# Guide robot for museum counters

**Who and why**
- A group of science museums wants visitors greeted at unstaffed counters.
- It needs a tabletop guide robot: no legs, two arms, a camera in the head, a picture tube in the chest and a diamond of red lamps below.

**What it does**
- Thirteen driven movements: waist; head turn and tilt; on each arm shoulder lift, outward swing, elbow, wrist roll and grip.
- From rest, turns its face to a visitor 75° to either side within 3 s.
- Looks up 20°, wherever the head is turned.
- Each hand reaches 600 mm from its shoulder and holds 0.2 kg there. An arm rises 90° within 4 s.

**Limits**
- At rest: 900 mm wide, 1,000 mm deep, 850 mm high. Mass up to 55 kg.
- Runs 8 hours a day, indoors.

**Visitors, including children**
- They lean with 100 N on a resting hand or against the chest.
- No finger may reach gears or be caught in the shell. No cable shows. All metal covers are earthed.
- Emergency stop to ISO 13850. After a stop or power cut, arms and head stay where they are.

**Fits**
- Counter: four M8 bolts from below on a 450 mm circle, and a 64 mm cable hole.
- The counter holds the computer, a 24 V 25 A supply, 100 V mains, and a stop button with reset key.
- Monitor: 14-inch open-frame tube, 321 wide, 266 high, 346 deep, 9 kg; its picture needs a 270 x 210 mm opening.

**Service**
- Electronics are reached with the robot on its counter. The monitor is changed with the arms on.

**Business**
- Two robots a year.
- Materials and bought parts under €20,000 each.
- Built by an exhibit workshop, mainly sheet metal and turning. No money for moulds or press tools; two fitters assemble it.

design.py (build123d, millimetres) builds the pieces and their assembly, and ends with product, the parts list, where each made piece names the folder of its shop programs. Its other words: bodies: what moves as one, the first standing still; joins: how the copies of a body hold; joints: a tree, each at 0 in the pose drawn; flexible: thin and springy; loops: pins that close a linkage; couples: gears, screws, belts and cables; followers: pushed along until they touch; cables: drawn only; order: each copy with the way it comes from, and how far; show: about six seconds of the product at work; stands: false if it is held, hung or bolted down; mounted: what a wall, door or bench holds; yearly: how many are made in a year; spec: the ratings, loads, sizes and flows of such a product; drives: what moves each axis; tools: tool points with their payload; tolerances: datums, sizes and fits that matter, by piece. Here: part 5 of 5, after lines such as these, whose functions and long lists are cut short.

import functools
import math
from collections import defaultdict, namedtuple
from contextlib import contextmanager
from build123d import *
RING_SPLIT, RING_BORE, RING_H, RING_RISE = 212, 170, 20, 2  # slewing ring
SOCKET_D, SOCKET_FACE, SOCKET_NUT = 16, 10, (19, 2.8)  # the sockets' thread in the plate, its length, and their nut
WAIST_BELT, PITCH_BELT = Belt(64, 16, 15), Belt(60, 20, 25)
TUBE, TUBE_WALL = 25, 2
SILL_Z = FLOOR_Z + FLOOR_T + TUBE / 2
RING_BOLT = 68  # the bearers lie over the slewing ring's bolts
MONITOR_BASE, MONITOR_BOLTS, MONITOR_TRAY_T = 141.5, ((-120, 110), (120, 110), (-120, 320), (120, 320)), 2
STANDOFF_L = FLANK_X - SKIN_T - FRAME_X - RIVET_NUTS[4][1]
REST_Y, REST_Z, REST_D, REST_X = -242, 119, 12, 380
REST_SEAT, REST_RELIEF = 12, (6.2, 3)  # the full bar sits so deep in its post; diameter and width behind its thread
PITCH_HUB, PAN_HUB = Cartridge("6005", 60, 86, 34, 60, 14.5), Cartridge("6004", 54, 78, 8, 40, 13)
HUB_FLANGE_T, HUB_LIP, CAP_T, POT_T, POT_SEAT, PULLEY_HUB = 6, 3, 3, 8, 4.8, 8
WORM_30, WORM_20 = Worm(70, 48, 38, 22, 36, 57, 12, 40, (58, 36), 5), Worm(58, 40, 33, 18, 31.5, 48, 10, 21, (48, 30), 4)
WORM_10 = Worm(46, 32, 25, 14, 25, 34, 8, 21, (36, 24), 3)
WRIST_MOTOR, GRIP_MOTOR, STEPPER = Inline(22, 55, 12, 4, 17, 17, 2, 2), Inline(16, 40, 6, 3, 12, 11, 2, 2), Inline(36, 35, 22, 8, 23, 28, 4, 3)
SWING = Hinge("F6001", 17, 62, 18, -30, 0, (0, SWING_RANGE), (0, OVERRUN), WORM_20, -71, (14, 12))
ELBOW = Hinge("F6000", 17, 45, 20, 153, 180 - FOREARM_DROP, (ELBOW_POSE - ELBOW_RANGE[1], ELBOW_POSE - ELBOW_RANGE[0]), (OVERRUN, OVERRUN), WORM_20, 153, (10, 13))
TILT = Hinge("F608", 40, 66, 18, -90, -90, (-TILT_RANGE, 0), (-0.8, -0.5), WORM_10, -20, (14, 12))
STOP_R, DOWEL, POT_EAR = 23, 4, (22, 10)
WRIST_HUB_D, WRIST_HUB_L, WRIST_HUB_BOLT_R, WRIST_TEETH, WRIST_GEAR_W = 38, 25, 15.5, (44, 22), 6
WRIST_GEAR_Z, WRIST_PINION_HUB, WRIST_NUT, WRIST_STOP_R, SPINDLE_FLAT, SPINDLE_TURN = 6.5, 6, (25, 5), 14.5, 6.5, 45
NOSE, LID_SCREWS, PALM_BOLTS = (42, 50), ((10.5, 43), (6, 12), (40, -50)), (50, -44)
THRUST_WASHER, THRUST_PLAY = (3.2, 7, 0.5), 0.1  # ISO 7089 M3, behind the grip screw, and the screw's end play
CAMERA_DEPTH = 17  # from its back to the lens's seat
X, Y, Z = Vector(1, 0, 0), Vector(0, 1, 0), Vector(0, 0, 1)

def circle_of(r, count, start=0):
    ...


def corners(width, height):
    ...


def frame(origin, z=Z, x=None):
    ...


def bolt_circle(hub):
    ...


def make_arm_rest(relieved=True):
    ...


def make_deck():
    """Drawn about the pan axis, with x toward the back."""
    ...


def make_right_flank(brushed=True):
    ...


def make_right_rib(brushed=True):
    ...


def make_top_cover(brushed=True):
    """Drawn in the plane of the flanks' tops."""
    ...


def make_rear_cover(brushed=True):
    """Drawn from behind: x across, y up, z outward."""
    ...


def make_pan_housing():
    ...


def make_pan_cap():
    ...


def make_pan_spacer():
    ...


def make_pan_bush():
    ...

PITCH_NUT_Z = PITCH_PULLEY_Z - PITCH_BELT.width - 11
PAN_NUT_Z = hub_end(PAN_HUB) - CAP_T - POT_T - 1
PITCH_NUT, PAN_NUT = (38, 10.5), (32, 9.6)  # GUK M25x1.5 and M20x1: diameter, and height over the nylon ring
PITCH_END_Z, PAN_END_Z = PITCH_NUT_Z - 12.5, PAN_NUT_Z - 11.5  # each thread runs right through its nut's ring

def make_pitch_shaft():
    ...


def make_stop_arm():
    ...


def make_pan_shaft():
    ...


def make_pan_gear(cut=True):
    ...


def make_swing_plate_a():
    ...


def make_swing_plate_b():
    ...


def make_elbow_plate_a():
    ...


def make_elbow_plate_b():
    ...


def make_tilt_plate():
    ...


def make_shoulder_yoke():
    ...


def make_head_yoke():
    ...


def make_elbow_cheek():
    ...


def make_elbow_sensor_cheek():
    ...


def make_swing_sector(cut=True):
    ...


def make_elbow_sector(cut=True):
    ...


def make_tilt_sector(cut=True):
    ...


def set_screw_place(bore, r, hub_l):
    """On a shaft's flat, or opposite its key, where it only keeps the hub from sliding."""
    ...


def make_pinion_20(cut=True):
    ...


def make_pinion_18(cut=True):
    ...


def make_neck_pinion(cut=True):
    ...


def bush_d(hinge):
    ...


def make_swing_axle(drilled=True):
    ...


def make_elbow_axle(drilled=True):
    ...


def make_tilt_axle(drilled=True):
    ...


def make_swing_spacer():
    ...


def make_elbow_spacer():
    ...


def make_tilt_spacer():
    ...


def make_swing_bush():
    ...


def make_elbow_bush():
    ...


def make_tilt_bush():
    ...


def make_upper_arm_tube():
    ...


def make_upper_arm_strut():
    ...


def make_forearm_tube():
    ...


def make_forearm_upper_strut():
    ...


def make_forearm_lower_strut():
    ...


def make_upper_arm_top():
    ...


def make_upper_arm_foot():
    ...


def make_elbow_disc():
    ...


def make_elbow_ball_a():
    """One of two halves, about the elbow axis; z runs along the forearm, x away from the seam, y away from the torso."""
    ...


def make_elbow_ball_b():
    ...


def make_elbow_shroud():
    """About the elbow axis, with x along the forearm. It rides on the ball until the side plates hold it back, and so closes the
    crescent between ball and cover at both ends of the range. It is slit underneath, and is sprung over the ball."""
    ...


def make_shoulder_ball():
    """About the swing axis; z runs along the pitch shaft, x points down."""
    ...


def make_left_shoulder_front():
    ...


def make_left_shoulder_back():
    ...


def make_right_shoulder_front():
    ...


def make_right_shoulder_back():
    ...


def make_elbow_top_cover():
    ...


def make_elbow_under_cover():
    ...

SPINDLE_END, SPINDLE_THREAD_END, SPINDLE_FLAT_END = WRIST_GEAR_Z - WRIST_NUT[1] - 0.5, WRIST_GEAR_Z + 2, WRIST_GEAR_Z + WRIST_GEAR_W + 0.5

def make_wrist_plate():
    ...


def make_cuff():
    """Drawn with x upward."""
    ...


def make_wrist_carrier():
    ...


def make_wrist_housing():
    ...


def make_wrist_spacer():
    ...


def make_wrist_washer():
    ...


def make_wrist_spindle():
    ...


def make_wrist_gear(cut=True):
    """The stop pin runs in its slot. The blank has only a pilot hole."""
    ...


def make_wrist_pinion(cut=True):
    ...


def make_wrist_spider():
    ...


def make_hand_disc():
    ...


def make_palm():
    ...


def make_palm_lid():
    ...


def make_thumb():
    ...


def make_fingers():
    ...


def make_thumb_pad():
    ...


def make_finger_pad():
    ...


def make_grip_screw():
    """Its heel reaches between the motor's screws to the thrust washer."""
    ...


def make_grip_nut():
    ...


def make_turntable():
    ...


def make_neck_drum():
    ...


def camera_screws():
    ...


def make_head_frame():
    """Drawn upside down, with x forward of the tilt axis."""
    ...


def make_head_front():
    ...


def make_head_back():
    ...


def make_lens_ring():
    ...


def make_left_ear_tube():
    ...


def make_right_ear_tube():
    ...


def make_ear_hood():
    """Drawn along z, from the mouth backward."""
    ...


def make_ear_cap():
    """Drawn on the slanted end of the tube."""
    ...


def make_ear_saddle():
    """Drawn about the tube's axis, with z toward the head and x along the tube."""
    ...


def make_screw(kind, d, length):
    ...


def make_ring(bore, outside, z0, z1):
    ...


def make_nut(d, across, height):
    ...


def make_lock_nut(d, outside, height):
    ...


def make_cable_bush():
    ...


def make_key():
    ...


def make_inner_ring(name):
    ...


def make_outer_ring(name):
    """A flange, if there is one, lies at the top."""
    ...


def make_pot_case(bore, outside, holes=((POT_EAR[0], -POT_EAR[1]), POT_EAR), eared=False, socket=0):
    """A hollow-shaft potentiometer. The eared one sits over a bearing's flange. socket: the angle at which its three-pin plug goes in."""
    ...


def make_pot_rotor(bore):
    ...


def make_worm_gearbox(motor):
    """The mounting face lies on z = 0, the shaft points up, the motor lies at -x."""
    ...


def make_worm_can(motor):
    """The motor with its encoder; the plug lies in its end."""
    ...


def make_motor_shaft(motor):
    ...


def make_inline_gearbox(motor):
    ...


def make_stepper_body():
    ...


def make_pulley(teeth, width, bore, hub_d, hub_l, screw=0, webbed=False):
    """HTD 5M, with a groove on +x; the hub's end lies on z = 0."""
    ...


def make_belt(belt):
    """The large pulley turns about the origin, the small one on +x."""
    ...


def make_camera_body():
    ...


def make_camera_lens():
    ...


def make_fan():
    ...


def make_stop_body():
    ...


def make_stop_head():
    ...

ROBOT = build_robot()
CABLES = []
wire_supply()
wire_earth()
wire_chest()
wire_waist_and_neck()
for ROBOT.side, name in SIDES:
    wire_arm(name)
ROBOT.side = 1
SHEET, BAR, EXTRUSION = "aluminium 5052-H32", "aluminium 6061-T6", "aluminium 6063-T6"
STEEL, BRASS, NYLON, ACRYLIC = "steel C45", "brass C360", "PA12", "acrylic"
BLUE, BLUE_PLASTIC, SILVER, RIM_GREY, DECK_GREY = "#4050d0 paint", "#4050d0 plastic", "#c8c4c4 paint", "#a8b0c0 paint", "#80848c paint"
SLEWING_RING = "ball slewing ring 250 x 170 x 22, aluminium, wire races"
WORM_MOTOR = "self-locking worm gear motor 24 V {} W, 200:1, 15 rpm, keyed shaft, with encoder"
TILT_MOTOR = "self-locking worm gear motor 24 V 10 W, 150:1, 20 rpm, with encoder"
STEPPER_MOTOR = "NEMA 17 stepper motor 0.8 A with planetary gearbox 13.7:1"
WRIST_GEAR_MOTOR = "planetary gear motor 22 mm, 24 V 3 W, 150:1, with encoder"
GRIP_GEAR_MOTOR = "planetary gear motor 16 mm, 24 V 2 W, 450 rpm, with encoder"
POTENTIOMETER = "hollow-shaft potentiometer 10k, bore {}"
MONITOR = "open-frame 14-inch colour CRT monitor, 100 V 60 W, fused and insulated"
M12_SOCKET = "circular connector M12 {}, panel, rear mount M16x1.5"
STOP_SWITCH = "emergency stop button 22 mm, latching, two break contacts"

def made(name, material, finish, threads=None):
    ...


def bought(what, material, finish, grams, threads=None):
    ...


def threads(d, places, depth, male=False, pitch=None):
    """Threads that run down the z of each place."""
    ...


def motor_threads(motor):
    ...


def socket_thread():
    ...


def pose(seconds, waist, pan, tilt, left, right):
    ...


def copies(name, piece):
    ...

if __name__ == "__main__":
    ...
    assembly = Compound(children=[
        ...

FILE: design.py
        *copies("Arm rest", make_arm_rest()),  # Arm rest
        *copies("Upper arm foot", make_upper_arm_foot()),  # Upper arm foot
        *copies("Upper arm tube", make_upper_arm_tube()),  # Upper arm tube
        *copies("Upper arm strut", make_upper_arm_strut()),  # Upper arm strut
        *copies("Upper arm top", make_upper_arm_top()),  # Upper arm top
        *copies("Elbow plate a", make_elbow_plate_a()),  # Elbow plate a
        *copies("Bearing F6000 outer ring", make_outer_ring("F6000")),  # Bearing F6000 outer ring
        *copies("Bearing F6000 inner ring", make_inner_ring("F6000")),  # Bearing F6000 inner ring
        *copies("Button screw M4x10, thread lock", make_screw("button", 4, 10)),  # Button screw M4x10, thread lock
        *copies("Cap screw M5x10, thread lock", make_screw("cap", 5, 10)),  # Cap screw M5x10, thread lock
        *copies("Elbow spacer", make_elbow_spacer()),  # Elbow spacer
        *copies("Elbow plate b", make_elbow_plate_b()),  # Elbow plate b
        *copies("Elbow potentiometer", make_pot_case(bush_d(ELBOW), 32.5, eared=True)),  # Elbow potentiometer
        *copies("Elbow potentiometer rotor", make_pot_rotor(bush_d(ELBOW))),  # Elbow potentiometer rotor
        *copies("Elbow bush", make_elbow_bush()),  # Elbow bush
        *copies("Elbow shim", make_ring(10.05, 14, 0, 1.5)),  # Elbow shim
        *copies("Pinion 20", make_pinion_20()),  # Pinion 20
        *copies("Elbow disc", make_elbow_disc()),  # Elbow disc
        *copies("Elbow cheek", make_elbow_cheek()),  # Elbow cheek
        *copies("Elbow sensor cheek", make_elbow_sensor_cheek()),  # Elbow sensor cheek
        *copies("Forearm tube", make_forearm_tube()),  # Forearm tube
        *copies("Forearm upper strut", make_forearm_upper_strut()),  # Forearm upper strut
        *copies("Forearm lower strut", make_forearm_lower_strut()),  # Forearm lower strut
        *copies("Wrist plate", make_wrist_plate()),  # Wrist plate
        *copies("Spacer 4x15", make_ring(4.2, 8, 0, 15)),  # Spacer 4x15
        *copies("Wrist housing", make_wrist_housing()),  # Wrist housing
        *copies("Bearing 6802 outer ring", make_outer_ring("6802")),  # Bearing 6802 outer ring
        *copies("Bearing 6802 inner ring", make_inner_ring("6802")),  # Bearing 6802 inner ring
        *copies("Wrist spacer", make_wrist_spacer()),  # Wrist spacer
        *copies("Wrist carrier", make_wrist_carrier()),  # Wrist carrier
        *copies("Button screw M3x10, thread lock", make_screw("button", 3, 10)),  # Button screw M3x10, thread lock
        *copies("Wrist potentiometer", make_pot_case(17.5, 39, circle_of(WRIST_HUB_BOLT_R, 3, 60))),  # Wrist potentiometer
        *copies("Wrist potentiometer rotor", make_pot_rotor(17.5)),  # Wrist potentiometer rotor
        *copies("Wrist motor", make_inline_gearbox(WRIST_MOTOR)),  # Wrist motor
        *copies("Wrist motor shaft", make_motor_shaft(WRIST_MOTOR)),  # Wrist motor shaft
        *copies("Cap screw M2x8, thread lock", make_screw("cap", 2, 8)),  # Cap screw M2x8, thread lock
        *copies("Wrist pinion", make_wrist_pinion()),  # Wrist pinion
        *copies("Set screw M3x4, thread lock", make_screw("set", 3, 4)),  # Set screw M3x4, thread lock
        *copies("Wrist spindle", make_wrist_spindle()),  # Wrist spindle
        *copies("Cable bush", make_cable_bush()),  # Cable bush
        *copies("Wrist washer", make_wrist_washer()),  # Wrist washer
        *copies("Wrist gear", make_wrist_gear()),  # Wrist gear
        *copies("Wrist nut", make_lock_nut(15, *WRIST_NUT)),  # Wrist nut
        *copies("Wrist stop pin", make_ring(0, DOWEL, 0, 12)),  # Wrist stop pin
        *copies("Wrist spider", make_wrist_spider()),  # Wrist spider
        *copies("Sunk screw M3x8, thread lock", make_screw("sunk", 3, 8)),  # Sunk screw M3x8, thread lock
        *copies("Cuff", make_cuff()),  # Cuff
        *copies("Button screw M3x8, thread lock", make_screw("button", 3, 8)),  # Button screw M3x8, thread lock
        *copies("Palm", make_palm()),  # Palm
        *copies("Jaw pin", make_ring(0, 4, 0, 24)),  # Jaw pin
        *copies("Screw bush", make_ring(3.01, 6, 0, NOSE[1] - NOSE[0])),  # Screw bush
        *copies("Fingers", make_fingers()),  # Fingers
        *copies("Jaw bush", make_ring(4.03, 8, 0, 8)),  # Jaw bush
        *copies("Finger pad", make_finger_pad()),  # Finger pad
        *copies("Hand disc", make_hand_disc()),  # Hand disc
        *copies("Grip motor", make_inline_gearbox(GRIP_MOTOR)),  # Grip motor
        *copies("Grip motor shaft", make_motor_shaft(GRIP_MOTOR)),  # Grip motor shaft
        *copies("Cap screw M2x6, thread lock", make_screw("cap", 2, 6)),  # Cap screw M2x6, thread lock
        *copies("Thrust washer", make_ring(*THRUST_WASHER[:2], 0, THRUST_WASHER[2])),  # Thrust washer
        *copies("Grip screw", make_grip_screw()),  # Grip screw
        *copies("Set screw M3x3, thread lock", make_screw("set", 3, 3)),  # Set screw M3x3, thread lock
        *copies("Grip nut", make_grip_nut()),  # Grip nut
        *copies("Thumb", make_thumb()),  # Thumb
        *copies("Thumb pad", make_thumb_pad()),  # Thumb pad
        *copies("Nut pin", make_ring(0, 3, 0, 18)),  # Nut pin
        *copies("Palm lid", make_palm_lid()),  # Palm lid
        *copies("Button screw M4x8, thread lock", make_screw("button", 4, 8)),  # Button screw M4x8, thread lock
        *copies("Elbow sector", make_elbow_sector()),  # Elbow sector
        *copies("Sector dowel", make_ring(0, 4, 0, 12)),  # Sector dowel
        *copies("Elbow axle", make_elbow_axle()),  # Elbow axle
        *copies("Axle washer", make_ring(5.3, 15, 0, 1)),  # Axle washer
        *copies("Elbow ball a", make_elbow_ball_a()),  # Elbow ball a
        *copies("Elbow ball b", make_elbow_ball_b()),  # Elbow ball b
        *copies("Elbow shroud", make_elbow_shroud()),  # Elbow shroud
        *copies("Button screw M3x12, thread lock", make_screw("button", 3, 12)),  # Button screw M3x12, thread lock
        *copies("Sunk screw M3x12, thread lock", make_screw("sunk", 3, 12)),  # Sunk screw M3x12, thread lock
        *copies("Elbow top cover", make_elbow_top_cover()),  # Elbow top cover
        *copies("Insert M4", make_ring(4, 5, -8, 0)),  # Insert M4
        *copies("Elbow under cover", make_elbow_under_cover()),  # Elbow under cover
        *copies("Cap screw M4x16, thread lock", make_screw("cap", 4, 16)),  # Cap screw M4x16, thread lock
        *copies("Swing plate a", make_swing_plate_a()),  # Swing plate a
        *copies("Bearing F6001 outer ring", make_outer_ring("F6001")),  # Bearing F6001 outer ring
        *copies("Bearing F6001 inner ring", make_inner_ring("F6001")),  # Bearing F6001 inner ring
        *copies("Swing spacer", make_swing_spacer()),  # Swing spacer
        *copies("Swing plate b", make_swing_plate_b()),  # Swing plate b
        *copies("Swing potentiometer", make_pot_case(bush_d(SWING), 34.5, eared=True)),  # Swing potentiometer
        *copies("Swing potentiometer rotor", make_pot_rotor(bush_d(SWING))),  # Swing potentiometer rotor
        *copies("Swing bush", make_swing_bush()),  # Swing bush
        *copies("Swing shim", make_ring(12.05, 16, 0, 1.5)),  # Swing shim
        *copies("Spacer 4x34", make_ring(4.2, 8, 0, 34)),  # Spacer 4x34
        *copies("Pinion 18", make_pinion_18()),  # Pinion 18
        *copies("Pitch shaft", make_pitch_shaft()),  # Pitch shaft
        *copies("Shoulder yoke", make_shoulder_yoke()),  # Shoulder yoke
        *copies("Swing sector", make_swing_sector()),  # Swing sector
        *copies("Swing axle", make_swing_axle()),  # Swing axle
        *copies("Shoulder ball", make_shoulder_ball()),  # Shoulder ball
        *copies("Left shoulder front", make_left_shoulder_front()),  # Left shoulder front
        *copies("Left shoulder back", make_left_shoulder_back()),  # Left shoulder back
        *copies("Cap screw M4x55, thread lock", make_screw("cap", 4, 55)),  # Cap screw M4x55, thread lock
        *copies("Pitch key", make_key()),  # Pitch key
        *copies("Stop arm", make_stop_arm()),  # Stop arm
        *copies("Pitch pulley", make_pulley(PITCH_BELT.large, PITCH_BELT.width, 25, 44, 6, webbed=True)),  # Pitch pulley
        *copies("Pitch nut", make_lock_nut(25, *PITCH_NUT)),  # Pitch nut
        *copies("Pitch belt", make_belt(PITCH_BELT)),  # Pitch belt
        *copies("Right flank", make_right_flank()),  # Right flank
        *copies("Right rib", make_right_rib()),  # Right rib
        *copies("Right shoulder front", make_right_shoulder_front()),  # Right shoulder front
        *copies("Right shoulder back", make_right_shoulder_back()),  # Right shoulder back
        *copies("Deck", make_deck()),  # Deck
        *copies("Pan housing", make_pan_housing()),  # Pan housing
        *copies("Bearing 6004 outer ring", make_outer_ring("6004")),  # Bearing 6004 outer ring
        *copies("Bearing 6004 inner ring", make_inner_ring("6004")),  # Bearing 6004 inner ring
        *copies("Pan spacer", make_pan_spacer()),  # Pan spacer
        *copies("Pan cap", make_pan_cap()),  # Pan cap
        *copies("Pan potentiometer", make_pot_case(25, 58, circle_of(bolt_circle(PAN_HUB), 3, 60), socket=90)),  # Pan potentiometer
        *copies("Pan potentiometer rotor", make_pot_rotor(25)),  # Pan potentiometer rotor
        *copies("Pan bush", make_pan_bush()),  # Pan bush
        *copies("Cap screw M5x20, thread lock", make_screw("cap", 5, 20)),  # Cap screw M5x20, thread lock
        *copies("Stepper gearbox", make_inline_gearbox(STEPPER)),  # Stepper gearbox
        *copies("Stepper motor", make_stepper_body()),  # Stepper motor
        *copies("Stepper shaft", make_motor_shaft(STEPPER)),  # Stepper shaft
        *copies("Pan shaft", make_pan_shaft()),  # Pan shaft
        *copies("Pan nut", make_lock_nut(20, *PAN_NUT)),  # Pan nut
        *copies("Pan gear", make_pan_gear()),  # Pan gear
        *copies("Cap screw M5x18, thread lock", make_screw("cap", 5, 18)),  # Cap screw M5x18, thread lock
        *copies("Turntable", make_turntable()),  # Turntable
        *copies("Top cover", make_top_cover()),  # Top cover
        *copies("Rear cover", make_rear_cover()),  # Rear cover
        *copies("Fan", make_fan()),  # Fan
        *copies("Button screw M4x30, thread lock", make_screw("button", 4, 30)),  # Button screw M4x30, thread lock
        *copies("Stop button body", make_stop_body()),  # Stop button body
        *copies("Stop button head", make_stop_head()),  # Stop button head
        *copies("Stop button nut", make_nut(22, 26, 2.5)),  # Stop button nut
        *copies("Neck pinion", make_neck_pinion()),  # Neck pinion
        *copies("Tilt plate", make_tilt_plate()),  # Tilt plate
        *copies("Worm gearbox 10 W", make_worm_gearbox(WORM_10)),  # Worm gearbox 10 W
        *copies("Worm motor 10 W", make_worm_can(WORM_10)),  # Worm motor 10 W
        *copies("Worm shaft 10 W", make_motor_shaft(WORM_10)),  # Worm shaft 10 W
        *copies("Bearing F608 outer ring", make_outer_ring("F608")),  # Bearing F608 outer ring
        *copies("Bearing F608 inner ring", make_inner_ring("F608")),  # Bearing F608 inner ring
        *copies("Tilt spacer", make_tilt_spacer()),  # Tilt spacer
        *copies("Tilt potentiometer", make_pot_case(bush_d(TILT), 28.5, eared=True)),  # Tilt potentiometer
        *copies("Tilt potentiometer rotor", make_pot_rotor(bush_d(TILT))),  # Tilt potentiometer rotor
        *copies("Tilt bush", make_tilt_bush()),  # Tilt bush
        *copies("Tilt shim", make_ring(8.05, 12, 0, 1.5)),  # Tilt shim
        *copies("Head yoke", make_head_yoke()),  # Head yoke
        *copies("Tilt sector", make_tilt_sector()),  # Tilt sector
        *copies("Tilt axle", make_tilt_axle()),  # Tilt axle
        *copies("Neck drum", make_neck_drum()),  # Neck drum
        *copies("Head frame", make_head_frame()),  # Head frame
        *copies("Camera", make_camera_body()),  # Camera
        *copies("Camera lens", make_camera_lens()),  # Camera lens
        *copies("Left ear tube", make_left_ear_tube()),  # Left ear tube
        *copies("Ear saddle", make_ear_saddle()),  # Ear saddle
        *copies("Ear hood", make_ear_hood()),  # Ear hood
        *copies("Microphone", make_ring(0, 9.7, 0, 4.5)),  # Microphone
        *copies("Ear cap", make_ear_cap()),  # Ear cap
        *copies("Right ear tube", make_right_ear_tube()),  # Right ear tube
        *copies("Head front", make_head_front()),  # Head front
        *copies("Lens ring", make_lens_ring()),  # Lens ring
        *copies("Head back", make_head_back()),  # Head back
    ])

product = {
    "name": "Tabletop guide robot with arms",
    "yearly": 2,
    "pieces": {
        "Base plate": made("Base plate", SHEET, DECK_GREY),
        "Base rim": made("Base rim", BAR, RIM_GREY),
        "Counter boss": made("Counter boss", BAR, RIM_GREY),
        "Base drum": made("Base drum", BAR, "aluminium"),
        "Waist shaft": made("Waist shaft", BAR, "aluminium"),
        "Stop post": made("Stop post", BAR, "aluminium"),
        "Rest post": made("Rest post", BAR, "aluminium", threads(8, [frame((TUBE / 2 - REST_SEAT, 0, REST_Z - SILL_Z - TUBE / 2), X)], TUBE - REST_SEAT)),
        "Pitch housing": made("Pitch housing", BAR, "aluminium"),
        "Pan housing": made("Pan housing", BAR, "aluminium"),
        "Pitch spacer": made("Pitch spacer", BAR, "aluminium"),
        "Pitch bush": made("Pitch bush", BAR, "aluminium"),
        "Pan spacer": made("Pan spacer", BAR, "aluminium"),
        "Pan bush": made("Pan bush", BAR, "aluminium"),
        "Swing spacer": made("Swing spacer", BAR, "aluminium"),
        "Elbow spacer": made("Elbow spacer", BAR, "aluminium"),
        "Tilt spacer": made("Tilt spacer", BAR, "aluminium"),
        "Swing bush": made("Swing bush", BAR, "aluminium"),
        "Elbow bush": made("Elbow bush", BAR, "aluminium"),
        "Tilt bush": made("Tilt bush", BAR, "aluminium"),
        "Wrist housing": made("Wrist housing", BAR, "aluminium"),
        "Wrist spacer": made("Wrist spacer", BAR, "aluminium"),
        "Wrist washer": made("Wrist washer", BAR, "aluminium"),
        "Wrist spindle": made("Wrist spindle", BAR, "aluminium", threads(15, [Pos(0, 0, SPINDLE_THREAD_END)], SPINDLE_THREAD_END - SPINDLE_END, male=True, pitch=1)),
        "Wrist gear": made("Wrist gear", BAR, "aluminium"),
        "Pan gear": made("Pan gear", BAR, "aluminium"),
        "Shoulder plate": made("Shoulder plate", BAR, "aluminium"),
        "Deck": made("Deck", BAR, "aluminium"),
        "Turntable": made("Turntable", BAR, "aluminium"),
        "Pitch motor plate": made("Pitch motor plate", BAR, "aluminium"),
        "Waist motor plate": made("Waist motor plate", BAR, "aluminium"),
        "Waist sensor plate": made("Waist sensor plate", BAR, "aluminium"),
        "Pitch cap": made("Pitch cap", BAR, "aluminium"),
        "Pan cap": made("Pan cap", BAR, "aluminium"),
        "Wrist carrier": made("Wrist carrier", BAR, "aluminium"),
        "Wrist spider": made("Wrist spider", BAR, "aluminium"),
        "Socket plate": made("Socket plate", BAR, "aluminium"),
        "Sill": made("Sill", EXTRUSION, "aluminium"),
        "Bearer": made("Bearer", EXTRUSION, "aluminium"),
        "Front post": made("Front post", EXTRUSION, "aluminium"),
        "Left rear post": made("Left rear post", EXTRUSION, "aluminium"),
        "Right rear post": made("Right rear post", EXTRUSION, "aluminium"),
        "Top rail": made("Top rail", EXTRUSION, "aluminium"),
        "Beam": made("Beam", EXTRUSION, "aluminium"),
        "Floor": made("Floor", SHEET, "aluminium"),
        "Monitor tray": made("Monitor tray", SHEET, "aluminium"),
        "Board tray": made("Board tray", SHEET, "aluminium"),
        "Harness bracket": made("Harness bracket", SHEET, "aluminium"),
        "Swing plate a": made("Swing plate a", SHEET, "aluminium"),
        "Swing plate b": made("Swing plate b", SHEET, "aluminium"),
        "Elbow plate a": made("Elbow plate a", SHEET, "aluminium"),
        "Elbow plate b": made("Elbow plate b", SHEET, "aluminium"),
        "Tilt plate": made("Tilt plate", SHEET, "aluminium"),
        "Shoulder yoke": made("Shoulder yoke", SHEET, "aluminium"),
        "Head yoke": made("Head yoke", SHEET, "aluminium"),
        "Head frame": made("Head frame", SHEET, "aluminium"),
        "Brow panel": made("Brow panel", SHEET, BLUE),
        "Skirt panel": made("Skirt panel", SHEET, BLUE),
        "Lamp panel": made("Lamp panel", SHEET, BLUE),
        "Left cheek": made("Left cheek", SHEET, BLUE),
        "Right cheek": made("Right cheek", SHEET, BLUE),
        "Left flank": made("Left flank", SHEET, SILVER),
        "Right flank": made("Right flank", SHEET, SILVER),
        "Left flank front": made("Left flank front", SHEET, SILVER),
        "Right flank front": made("Right flank front", SHEET, SILVER),
        "Flank lug": made("Flank lug", BAR, BLUE),
        "Left rib": made("Left rib", SHEET, SILVER),
        "Right rib": made("Right rib", SHEET, SILVER),
        "Rib front": made("Rib front", SHEET, SILVER),
        "Top cover": made("Top cover", SHEET, SILVER),
        "Rear cover": made("Rear cover", SHEET, SILVER),
        "Upper arm tube": made("Upper arm tube", EXTRUSION, SILVER),
        "Upper arm strut": made("Upper arm strut", EXTRUSION, SILVER),
        "Forearm tube": made("Forearm tube", EXTRUSION, SILVER),
        "Forearm upper strut": made("Forearm upper strut", EXTRUSION, SILVER),
        "Forearm lower strut": made("Forearm lower strut", EXTRUSION, SILVER),
        "Upper arm top": made("Upper arm top", BAR, SILVER),
        "Upper arm foot": made("Upper arm foot", BAR, SILVER),
        "Elbow disc": made("Elbow disc", BAR, SILVER),
        "Elbow cheek": made("Elbow cheek", BAR, SILVER),
        "Elbow sensor cheek": made("Elbow sensor cheek", BAR, SILVER),
        "Wrist plate": made("Wrist plate", BAR, SILVER),
        "Cuff": made("Cuff", BAR, SILVER),
        "Hand disc": made("Hand disc", BAR, SILVER),
        "Palm": made("Palm", BAR, "anodised aluminium"),
        "Palm lid": made("Palm lid", BAR, "anodised aluminium"),
        "Thumb": made("Thumb", BAR, "anodised aluminium"),
        "Fingers": made("Fingers", BAR, "anodised aluminium"),
        "Arm rest": made("Arm rest", BAR, "anodised aluminium", threads(8, [Pos(0, 0, -REST_SEAT - REST_RELIEF[1])], TUBE - REST_SEAT - REST_RELIEF[1], male=True)),
        "Pitch shaft": made("Pitch shaft", STEEL, "steel", threads(25, [Pos(0, 0, PITCH_NUT_Z + 2)], PITCH_NUT_Z + 2 - PITCH_END_Z, male=True, pitch=1.5)),
        "Pan shaft": made("Pan shaft", STEEL, "steel", threads(20, [Pos(0, 0, PAN_NUT_Z + 2)], PAN_NUT_Z + 2 - PAN_END_Z, male=True, pitch=1)),
        "Swing axle": made("Swing axle", STEEL, "steel"),
        "Elbow axle": made("Elbow axle", STEEL, "steel"),
        "Tilt axle": made("Tilt axle", STEEL, "steel"),
        "Grip screw": made("Grip screw", STEEL, "steel", threads(5, [Pos(0, 0, NOSE[0])], NOSE[0] - 14, male=True)),
        "Stop arm": made("Stop arm", STEEL, "blackened steel"),
        "Stop peg": made("Stop peg", STEEL, "blackened steel"),
        "Swing sector": made("Swing sector", STEEL, "blackened steel"),
        "Elbow sector": made("Elbow sector", STEEL, "blackened steel"),
        "Tilt sector": made("Tilt sector", STEEL, "blackened steel"),
        "Pinion 20": made("Pinion 20", STEEL, "blackened steel"),
        "Pinion 18": made("Pinion 18", STEEL, "blackened steel"),
        "Neck pinion": made("Neck pinion", STEEL, "blackened steel"),
        "Wrist pinion": made("Wrist pinion", BRASS, "brass"),
        "Grip nut": made("Grip nut", BRASS, "brass", threads(5, [frame((5, 0, 0), X)], 10)),
        "Left shoulder front": made("Left shoulder front", NYLON, SILVER),
        "Left shoulder back": made("Left shoulder back", NYLON, SILVER),
        "Right shoulder front": made("Right shoulder front", NYLON, SILVER),
        "Right shoulder back": made("Right shoulder back", NYLON, SILVER),
        "Shoulder ball": made("Shoulder ball", NYLON, SILVER),
        "Elbow top cover": made("Elbow top cover", NYLON, SILVER),
        "Elbow under cover": made("Elbow under cover", NYLON, SILVER),
        "Elbow ball a": made("Elbow ball a", NYLON, SILVER),
        "Elbow ball b": made("Elbow ball b", NYLON, SILVER),
        "Elbow shroud": {**made("Elbow shroud", NYLON, SILVER), "flexible": True},
        "Head front": made("Head front", NYLON, SILVER),
        "Head back": made("Head back", NYLON, SILVER),
        "Neck drum": made("Neck drum", NYLON, RIM_GREY),
        "Screen bezel": made("Screen bezel", NYLON, BLUE),
        "Ear hood": made("Ear hood", NYLON, BLUE),
        "Ear saddle": made("Ear saddle", NYLON, BLUE),
        "Lens ring": made("Lens ring", NYLON, "black paint"),
        "Left ear tube": made("Left ear tube", ACRYLIC, BLUE_PLASTIC),
        "Right ear tube": made("Right ear tube", ACRYLIC, BLUE_PLASTIC),
        "Ear cap": made("Ear cap", ACRYLIC, BLUE_PLASTIC),
        "Lamp grid": made("Lamp grid", ACRYLIC, "#e8d8dc plastic"),
        "Lamp window": made("Lamp window", ACRYLIC, "#d8182c plastic"),
        "Screen guard": made("Screen guard", ACRYLIC, "clear"),
        "Thumb pad": made("Thumb pad", "rubber", "#70202c rubber"),
        "Finger pad": made("Finger pad", "rubber", "#70202c rubber"),
        "Shoulder apron": made("Shoulder apron", "rubber", "#c8c4c4 rubber"),
        "Drive board": made("Drive board", "FR4", "green"),
        "Neck board": made("Neck board", "FR4", "green"),
        "Lamp board": made("Lamp board", "FR4", "green"),
        "Nut M3": {"bought": "ISO4032 M3"},
        "Nut M4": {"bought": "ISO4032 M4"},
        "Clinch nut M3": {"bought": "CLINCH M3"},
        "Clinch nut M4": {"bought": "CLINCH M4"},
        "Clinch nut M5": {"bought": "CLINCH M5"},
        "Stud M3x10": {"bought": "STUD M3x10", "finish": BLUE},
        "Stud M3x25": {"bought": "STUD M3x25", "finish": BLUE},
        "Board standoff": {"bought": "STANDOFF M3x8"},
        "Insert M4": {"bought": "INSERT M4x8"},
        "Sector dowel": {"bought": "ISO2338 4x12"},
        "Wrist stop pin": {"bought": "ISO2338 4x12"},
        "Jaw pin": {"bought": "ISO2338 4x24"},
        "Nut pin": {"bought": "ISO2338 3x18"},
        "Thrust washer": {"bought": "ISO7089 M3"},
        "Axle washer": bought("large washer ISO7093 M5, 15 x 1", "steel", "zinc steel", 1.2),
        "Swing shim": bought("shim ring 12 x 16 x 1.5", "steel", "steel", 1),
        "Elbow shim": bought("shim ring 10 x 14 x 1.5", "steel", "steel", 1),
        "Tilt shim": bought("shim ring 8 x 12 x 1.5", "steel", "steel", 1),
        "Spacer 3x12": bought("aluminium round spacer M3 x 12, plain, outside 6", "aluminium", "aluminium", 0.7),
        "Spacer 4x10": bought("aluminium round spacer M4 x 10, plain, outside 8", "aluminium", "aluminium", 1.0),
        "Spacer 4x15": bought("aluminium round spacer M4 x 15, plain, outside 8", "aluminium", "aluminium", 1.5),
        "Spacer 4x34": bought("aluminium round spacer M4 x 34, plain, outside 8", "aluminium", "aluminium", 3.3),
        "Spacer 5x40": bought("aluminium round spacer M5 x 40, plain, outside 10", "aluminium", "aluminium", 6.2),
        "Flank standoff": bought("hexagon standoff M4 x 35, male and female", "aluminium", "aluminium", 4, threads(4, [Location()], 11, male=True) + threads(4, [Pos(0, 0, STANDOFF_L)], 10)),
        "Rivet nut M4": bought("blind rivet nut M4, reduced head, sheet 0.5-3", "steel", "zinc steel", 1.1, threads(4, [Pos(0, 0, -5.5)], 4.5)),
        "Rivet nut M5": bought("blind rivet nut M5, reduced head, sheet 0.5-3", "steel", "zinc steel", 1.6, threads(5, [Pos(0, 0, -6.4)], 5.5)),
        "Earth terminal": bought("crimp ring terminal M4, 1.5-2.5 mm2", "copper", "tin", 0.8),
        "Jaw bush": bought("sintered bronze bush 4 x 8 x 8", "bronze", "bronze", 2),
        "Pitch key": bought("parallel key DIN 6885 B 8 x 7 x 25", "steel", "steel", 11),
        "Pitch nut": bought("self-locking bearing nut GUK M25x1.5", "steel", "zinc steel", 32, threads(25, [Pos(0, 0, PITCH_NUT[1])], PITCH_NUT[1], pitch=1.5)),
        "Pan nut": bought("self-locking bearing nut GUK M20x1", "steel", "zinc steel", 21, threads(20, [Pos(0, 0, PAN_NUT[1])], PAN_NUT[1], pitch=1)),
        "Wrist nut": bought("bearing nut KM2 (DIN 981) M15x1, 25 x 5, with thread lock", "steel", "zinc steel", 11, threads(15, [Pos(0, 0, WRIST_NUT[1])], WRIST_NUT[1], pitch=1)),
        "Bearing 6005 outer ring": {"bought": "BEARING 6005"},
        "Bearing 6005 inner ring": {"bought": "BEARING 6005"},
        "Bearing 6004 outer ring": {"bought": "BEARING 6004"},
        "Bearing 6004 inner ring": {"bought": "BEARING 6004"},
        "Bearing 6802 outer ring": {"bought": "BEARING 6802"},
        "Bearing 6802 inner ring": {"bought": "BEARING 6802"},
        "Bearing F6001 outer ring": bought("flanged ball bearing F6001-ZZ, 12 x 28 x 8", "steel", "steel", 17),
        "Bearing F6001 inner ring": bought("flanged ball bearing F6001-ZZ, 12 x 28 x 8", "steel", "steel", 7),
        "Bearing F6000 outer ring": bought("flanged ball bearing F6000-ZZ, 10 x 26 x 8", "steel", "steel", 15),
        "Bearing F6000 inner ring": bought("flanged ball bearing F6000-ZZ, 10 x 26 x 8", "steel", "steel", 6),
        "Bearing F608 outer ring": bought("flanged ball bearing F608-ZZ, 8 x 22 x 7", "steel", "steel", 10),
        "Bearing F608 inner ring": bought("flanged ball bearing F608-ZZ, 8 x 22 x 7", "steel", "steel", 3),
        "Slewing outer ring": bought(SLEWING_RING, "aluminium", "aluminium", 850),
        "Slewing inner ring": bought(SLEWING_RING, "aluminium", "aluminium", 750, threads(6, [Pos(p + Z * (RING_RISE + RING_H)) for p in corners(2 * RING_BOLT, 2 * RING_BOLT)], RING_H)),
        "Worm gearbox 30 W": bought(WORM_MOTOR.format(30), "zinc", "zinc", 380, motor_threads(WORM_30)),
        "Worm motor 30 W": bought(WORM_MOTOR.format(30), "steel", "zinc steel", 330),
        "Worm shaft 30 W": bought(WORM_MOTOR.format(30), "steel", "steel", 60),
        "Worm gearbox 20 W": bought(WORM_MOTOR.format(20), "zinc", "zinc", 220, motor_threads(WORM_20)),
        "Worm motor 20 W": bought(WORM_MOTOR.format(20), "steel", "zinc steel", 200),
        "Worm shaft 20 W": bought(WORM_MOTOR.format(20), "steel", "steel", 32),

        "Worm gearbox 10 W": bought(TILT_MOTOR, "zinc", "zinc", 110, motor_threads(WORM_10)),
        "Worm motor 10 W": bought(TILT_MOTOR, "steel", "zinc steel", 85),
        "Worm shaft 10 W": bought(TILT_MOTOR, "steel", "steel", 16),
        "Stepper gearbox": bought(STEPPER_MOTOR, "steel", "steel", 190, motor_threads(STEPPER)),
        "Stepper motor": bought(STEPPER_MOTOR, "steel", "black paint", 230),
        "Stepper shaft": bought(STEPPER_MOTOR, "steel", "steel", 11),
        "Wrist motor": bought(WRIST_GEAR_MOTOR, "steel", "zinc steel", 85, motor_threads(WRIST_MOTOR)),
        "Wrist motor shaft": bought(WRIST_GEAR_MOTOR, "steel", "steel", 2),
        "Grip motor": bought(GRIP_GEAR_MOTOR, "steel", "zinc steel", 32, motor_threads(GRIP_MOTOR)),
        "Grip motor shaft": bought(GRIP_GEAR_MOTOR, "steel", "steel", 1),
        "Waist pulley": bought("timing pulley HTD 5M, 64 teeth, for 15 mm, bore 50", "aluminium", "aluminium", 370, threads(6, [frame((35, 0, PULLEY_HUB / 2), X)], 10)),
        "Waist motor pulley": bought("timing pulley HTD 5M, 16 teeth, for 15 mm, bore 10 with keyway", "aluminium", "aluminium", 25, threads(4, [set_screw_place(10, 10, PULLEY_HUB)], 5)),
        "Pitch pulley": bought("timing pulley HTD 5M, 60 teeth, for 25 mm, bore 25 with keyway", "aluminium", "aluminium", 230),
        "Pitch motor pulley": bought("timing pulley HTD 5M, 20 teeth, for 25 mm, bore 12 with keyway", "aluminium", "aluminium", 55, threads(4, [set_screw_place(12, 11, PULLEY_HUB)], 5)),
        "Waist belt": bought("toothed belt HTD 450-5M-15", "rubber", "black rubber", 25),
        "Pitch belt": bought("toothed belt HTD 450-5M-25", "rubber", "black rubber", 42),
        "Waist potentiometer": bought(POTENTIOMETER.format("50, with spring torque arm"), "PBT", "black plastic", 35),
        "Waist potentiometer rotor": bought(POTENTIOMETER.format("50, with spring torque arm"), "PBT", "grey plastic", 3),
        "Pitch potentiometer": bought(POTENTIOMETER.format(30), "PBT", "black plastic", 26),
        "Pitch potentiometer rotor": bought(POTENTIOMETER.format(30), "PBT", "grey plastic", 2),
        "Pan potentiometer": bought(POTENTIOMETER.format(25), "PBT", "black plastic", 22),
        "Pan potentiometer rotor": bought(POTENTIOMETER.format(25), "PBT", "grey plastic", 1),
        "Wrist potentiometer": bought(POTENTIOMETER.format(17.5), "PBT", "black plastic", 9),
        "Wrist potentiometer rotor": bought(POTENTIOMETER.format(17.5), "PBT", "grey plastic", 1),
        "Swing potentiometer": bought(POTENTIOMETER.format(16), "PBT", "black plastic", 9),
        "Swing potentiometer rotor": bought(POTENTIOMETER.format(16), "PBT", "grey plastic", 1),
        "Elbow potentiometer": bought(POTENTIOMETER.format(14), "PBT", "black plastic", 8),
        "Elbow potentiometer rotor": bought(POTENTIOMETER.format(14), "PBT", "grey plastic", 1),
        "Tilt potentiometer": bought(POTENTIOMETER.format(12), "PBT", "black plastic", 7),
        "Tilt potentiometer rotor": bought(POTENTIOMETER.format(12), "PBT", "grey plastic", 1),
        "Mains socket": bought(M12_SOCKET.format("S, male, 2 pins and leading earth, 630 V 12 A"), "brass", "nickel", 20, socket_thread()),
        "Power socket": bought(M12_SOCKET.format("L, male, 4 pins, 63 V 16 A each"), "brass", "nickel", 20, socket_thread()),
        "Stop socket": bought(M12_SOCKET.format("A, female, 8 pins, 30 V 2 A each"), "brass", "nickel", 20, socket_thread()),
        "Data socket": bought(M12_SOCKET.format("A, female, 12 pins, 30 V 1.5 A each"), "brass", "nickel", 20, socket_thread()),
        "Stud M4x10": {"bought": "STUD M4x10", "finish": SILVER},
        "Screw bush": bought("sintered bronze bush 3 x 6 x 8", "bronze", "bronze", 1.2),
        "Edge trim": bought("edge trim for 2 mm sheet, cut to length", "rubber", "black rubber", 10),
        "Mains fuse": bought("enclosed mains fuse box 250 V, fuse 5 x 20 T2A, finger-safe terminals for L, N and earth, in and out", "PA6", "black plastic", 50),
        "Socket nut": bought("hex lock nut M16x1.5", "brass", "nickel", 3.1, threads(SOCKET_D, [Pos(0, 0, SOCKET_NUT[1])], SOCKET_NUT[1], pitch=1.5)),
        "Harness clip": bought("nylon P-clip 16 mm, 12 wide, M5", "PA6", "black plastic", 1.5),
        "Hole plug": bought("snap-in blanking plug for an 11 mm hole", "PA6", "#c8c4c4 plastic", 0.3),
        "Earth bar": bought("brass earth bar, 8 ways, 4 mm2", "brass", "brass", 38),
        "Door switch": bought("cover interlock switch, plunger with 5 mm overtravel, 24 V 2 A", "PBT", "black plastic", 14, threads(3, [Pos(k, 0, 12) for k in (-18, 0)], 12)),
        "Monitor chassis": bought(MONITOR, "steel", "zinc steel", 1500, threads(5, [frame((x, -MONITOR_BASE, -depth), -Y) for x, depth in MONITOR_BOLTS], 7)),
        "Picture tube": bought(MONITOR, "glass", "#3c3840 plastic", 5800),
        "Monitor mask": bought(MONITOR, "ABS", "black plastic", 170),
        "Deflection yoke": bought(MONITOR, "copper", "copper", 520),
        "Monitor main board": bought(MONITOR, "FR4", "green", 950),
        "Monitor neck board": bought(MONITOR, "FR4", "green", 40),
        "Safety relay": bought("safety relay 24 V, two channels, monitored manual reset, three contacts 16 A, screw terminals", "PA6", "yellow plastic", 180),
        "Converter": bought("DC converter 24 V to 12 V 3 A, enclosed, screw terminals", "aluminium", "aluminium", 110),
        "Amplifier": bought("audio amplifier 12 V 5 W with two microphone inputs, enclosed", "aluminium", "black paint", 90),
        "Terminal strip": bought("terminal strip, 12 ways, 400 V 32 A", "PA6", "white plastic", 45),
        "Brow lamp": bought("rectangular LED panel lamp 24 x 16, white, 24 V 20 mA", "PC", "#e8e8f0 plastic", 5),
        "Sill lamp": bought("rectangular LED panel lamp 28 x 9, red, 24 V 20 mA", "PC", "#c04050 plastic", 2),
        "Speaker": bought("full-range speaker 78 mm, 8 ohm 5 W", "steel", "black paint", 170),
        "Cable bush": bought("open cable bush for an 8 mm hole", "PA6", "black plastic", 0.2),
        "Fan": bought("fan 92 x 25, 12 V 2 W", "PBT", "black plastic", 90),
        "Stop button body": bought(STOP_SWITCH, "PA6", "yellow plastic", 35, threads(22, [Pos(0, 0, -1)], 19, male=True, pitch=1)),
        "Stop button head": bought(STOP_SWITCH, "PA6", "red plastic", 12),
        "Stop button nut": bought("hex lock nut M22x1", "brass", "nickel", 4, threads(22, [Pos(0, 0, 2.5)], 2.5, pitch=1)),
        "Camera": bought("colour CCD camera 12 V 1.5 W, CS-mount", "aluminium", "black paint", 40, threads(3, [frame(p, -Z) for p in camera_screws()], 6) + threads(25.4, [Pos(0, 0, CAMERA_DEPTH)], 5, pitch=0.794)),
        "Camera lens": bought("CS-mount lens 6 mm", "glass", "#14141c plastic", 45, threads(25.4, [Pos(0, 0, CAMERA_DEPTH)], 4, male=True, pitch=0.794)),
        "Microphone": bought("electret microphone capsule 9.7 x 4.5, solder pads", "aluminium", "aluminium", 0.7),
        **{name: {"bought": standard} for name, standard in ROBOT.standard.items()},
    },
    "bodies": dict(ROBOT.bodies),
    "joins": ROBOT.joins,
    "joints": ROBOT.joints,
    "couples": ROBOT.couples,
    "followers": ROBOT.followers,
    "loops": ROBOT.loops,
    "drives": ROBOT.drives,
    "tools": ROBOT.tools,
    # Rails. The supply, the PC, the mains switch with its breakers, and a stop button with a reset key on the counter's front belong to the counter; their four cables end at the sockets in the base.
    #   24 V, 25 A: power socket, two 16 A pins a pole > 2.5 mm2 > lower strip (four ways a pole) > safety relay. Unswitched, it feeds the boards' logic, the lamps and the converter, 2.2 A in all.
    #   24 V motor rail, 12.4 A with all axes at their rating and 20.1 A with all at their limit: one relay contact and 1.5 mm2 for each board; the arms' are fused at 10 A, the neck's at 5 A.
    #   Stop loop, two channels: stop socket (the counter's button), rear button and cover switch drop the relay; only the reset key, through the same socket, closes it again.
    #   12 V, 3 A: converter > amplifier, fan and, by way of the upper strip, camera.   3.3 V, 0.5 A: on each board, for encoders and potentiometers.
    #   100 V mains, 1 A: mains socket > enclosed fuse box, T2A > monitor; it touches no strip.
    #   Earth: the socket's pin > the base's stud, and > fuse box > earth bar on the tray > a stud in each cheek, flank and cover, one lead a way.
    # Drivers. Each axis plug has one DRV8870 bridge, two encoder inputs and one potentiometer input. A shunt sets each bridge's limit, and the controller reads it:
    #   an axis that meets something backs off. It reads the motor rail too, and drops its commands when the relay opens. Currents are rated and limit.
    #   Drive boards 0 and 2: pitch (1.8, 2.75 A), swing and elbow (1.2, 2.36 A), wrist (0.3, 0.59 A) and grip (0.2, 0.25 A) of the left and the right arm.
    #   Neck board 1: waist (1.2, 1.38 A), the pan stepper's two windings (0.77 A each) and tilt (0.3, 0.59 A); its lamp plug switches the diamond and the four lamps.
    #   No axis has a brake: the worms and the grip screw lock themselves, and the pan and the wrists lift no weight to speak of.
    #   Upper strip, from the data socket: audio to and from the amplifier (ways 0, 1), monitor video (2, 3), RS-485 through the three boards (6, 7), camera video (9, 10); return (4) and 12 V (11).
    # The leads are threaded with their crimped contacts bare, which then click into the plugs. An arm leaves with its shaft, and its plugs pass the 25 mm bearings.
    "cables": CABLES,
    "order": ROBOT.steps,
    "show": [
        pose(1.0, 12, 35, 12, (25, 0, 0, 0, 0), (25, 0, 0, 0, 0)),
        {"light": True, "seconds": 0.2},
        pose(1.6, 25, 0, 24, (70, 30, 30, 70, 0), (55, 15, -40, -70, 0)),
        pose(1.4, 0, -35, 12, (70, 10, -10, 0, 8), (65, 35, 5, 0, 8)),
        pose(1.5, 0, 0, 0, (25, 0, 0, 0, 0), (25, 0, 0, 0, 0)),
        pose(0.9, 0, 0, 0, (0, 0, 0, 0, 0), (0, 0, 0, 0, 0)),
    ],
    # At assembly a reamer goes once more through both pieces of each dowel's hole; the programs ream each piece alone
    "tolerances": {"together": [["Palm", "Palm lid"], ["Shoulder yoke", "Swing sector"], ["Elbow cheek", "Elbow sector"], ["Head yoke", "Tilt sector"]]},
    "stands": False,
    "mounted": ROBOT.mounted,
    "spec": {"grams": 49000, "volts": 24},
}
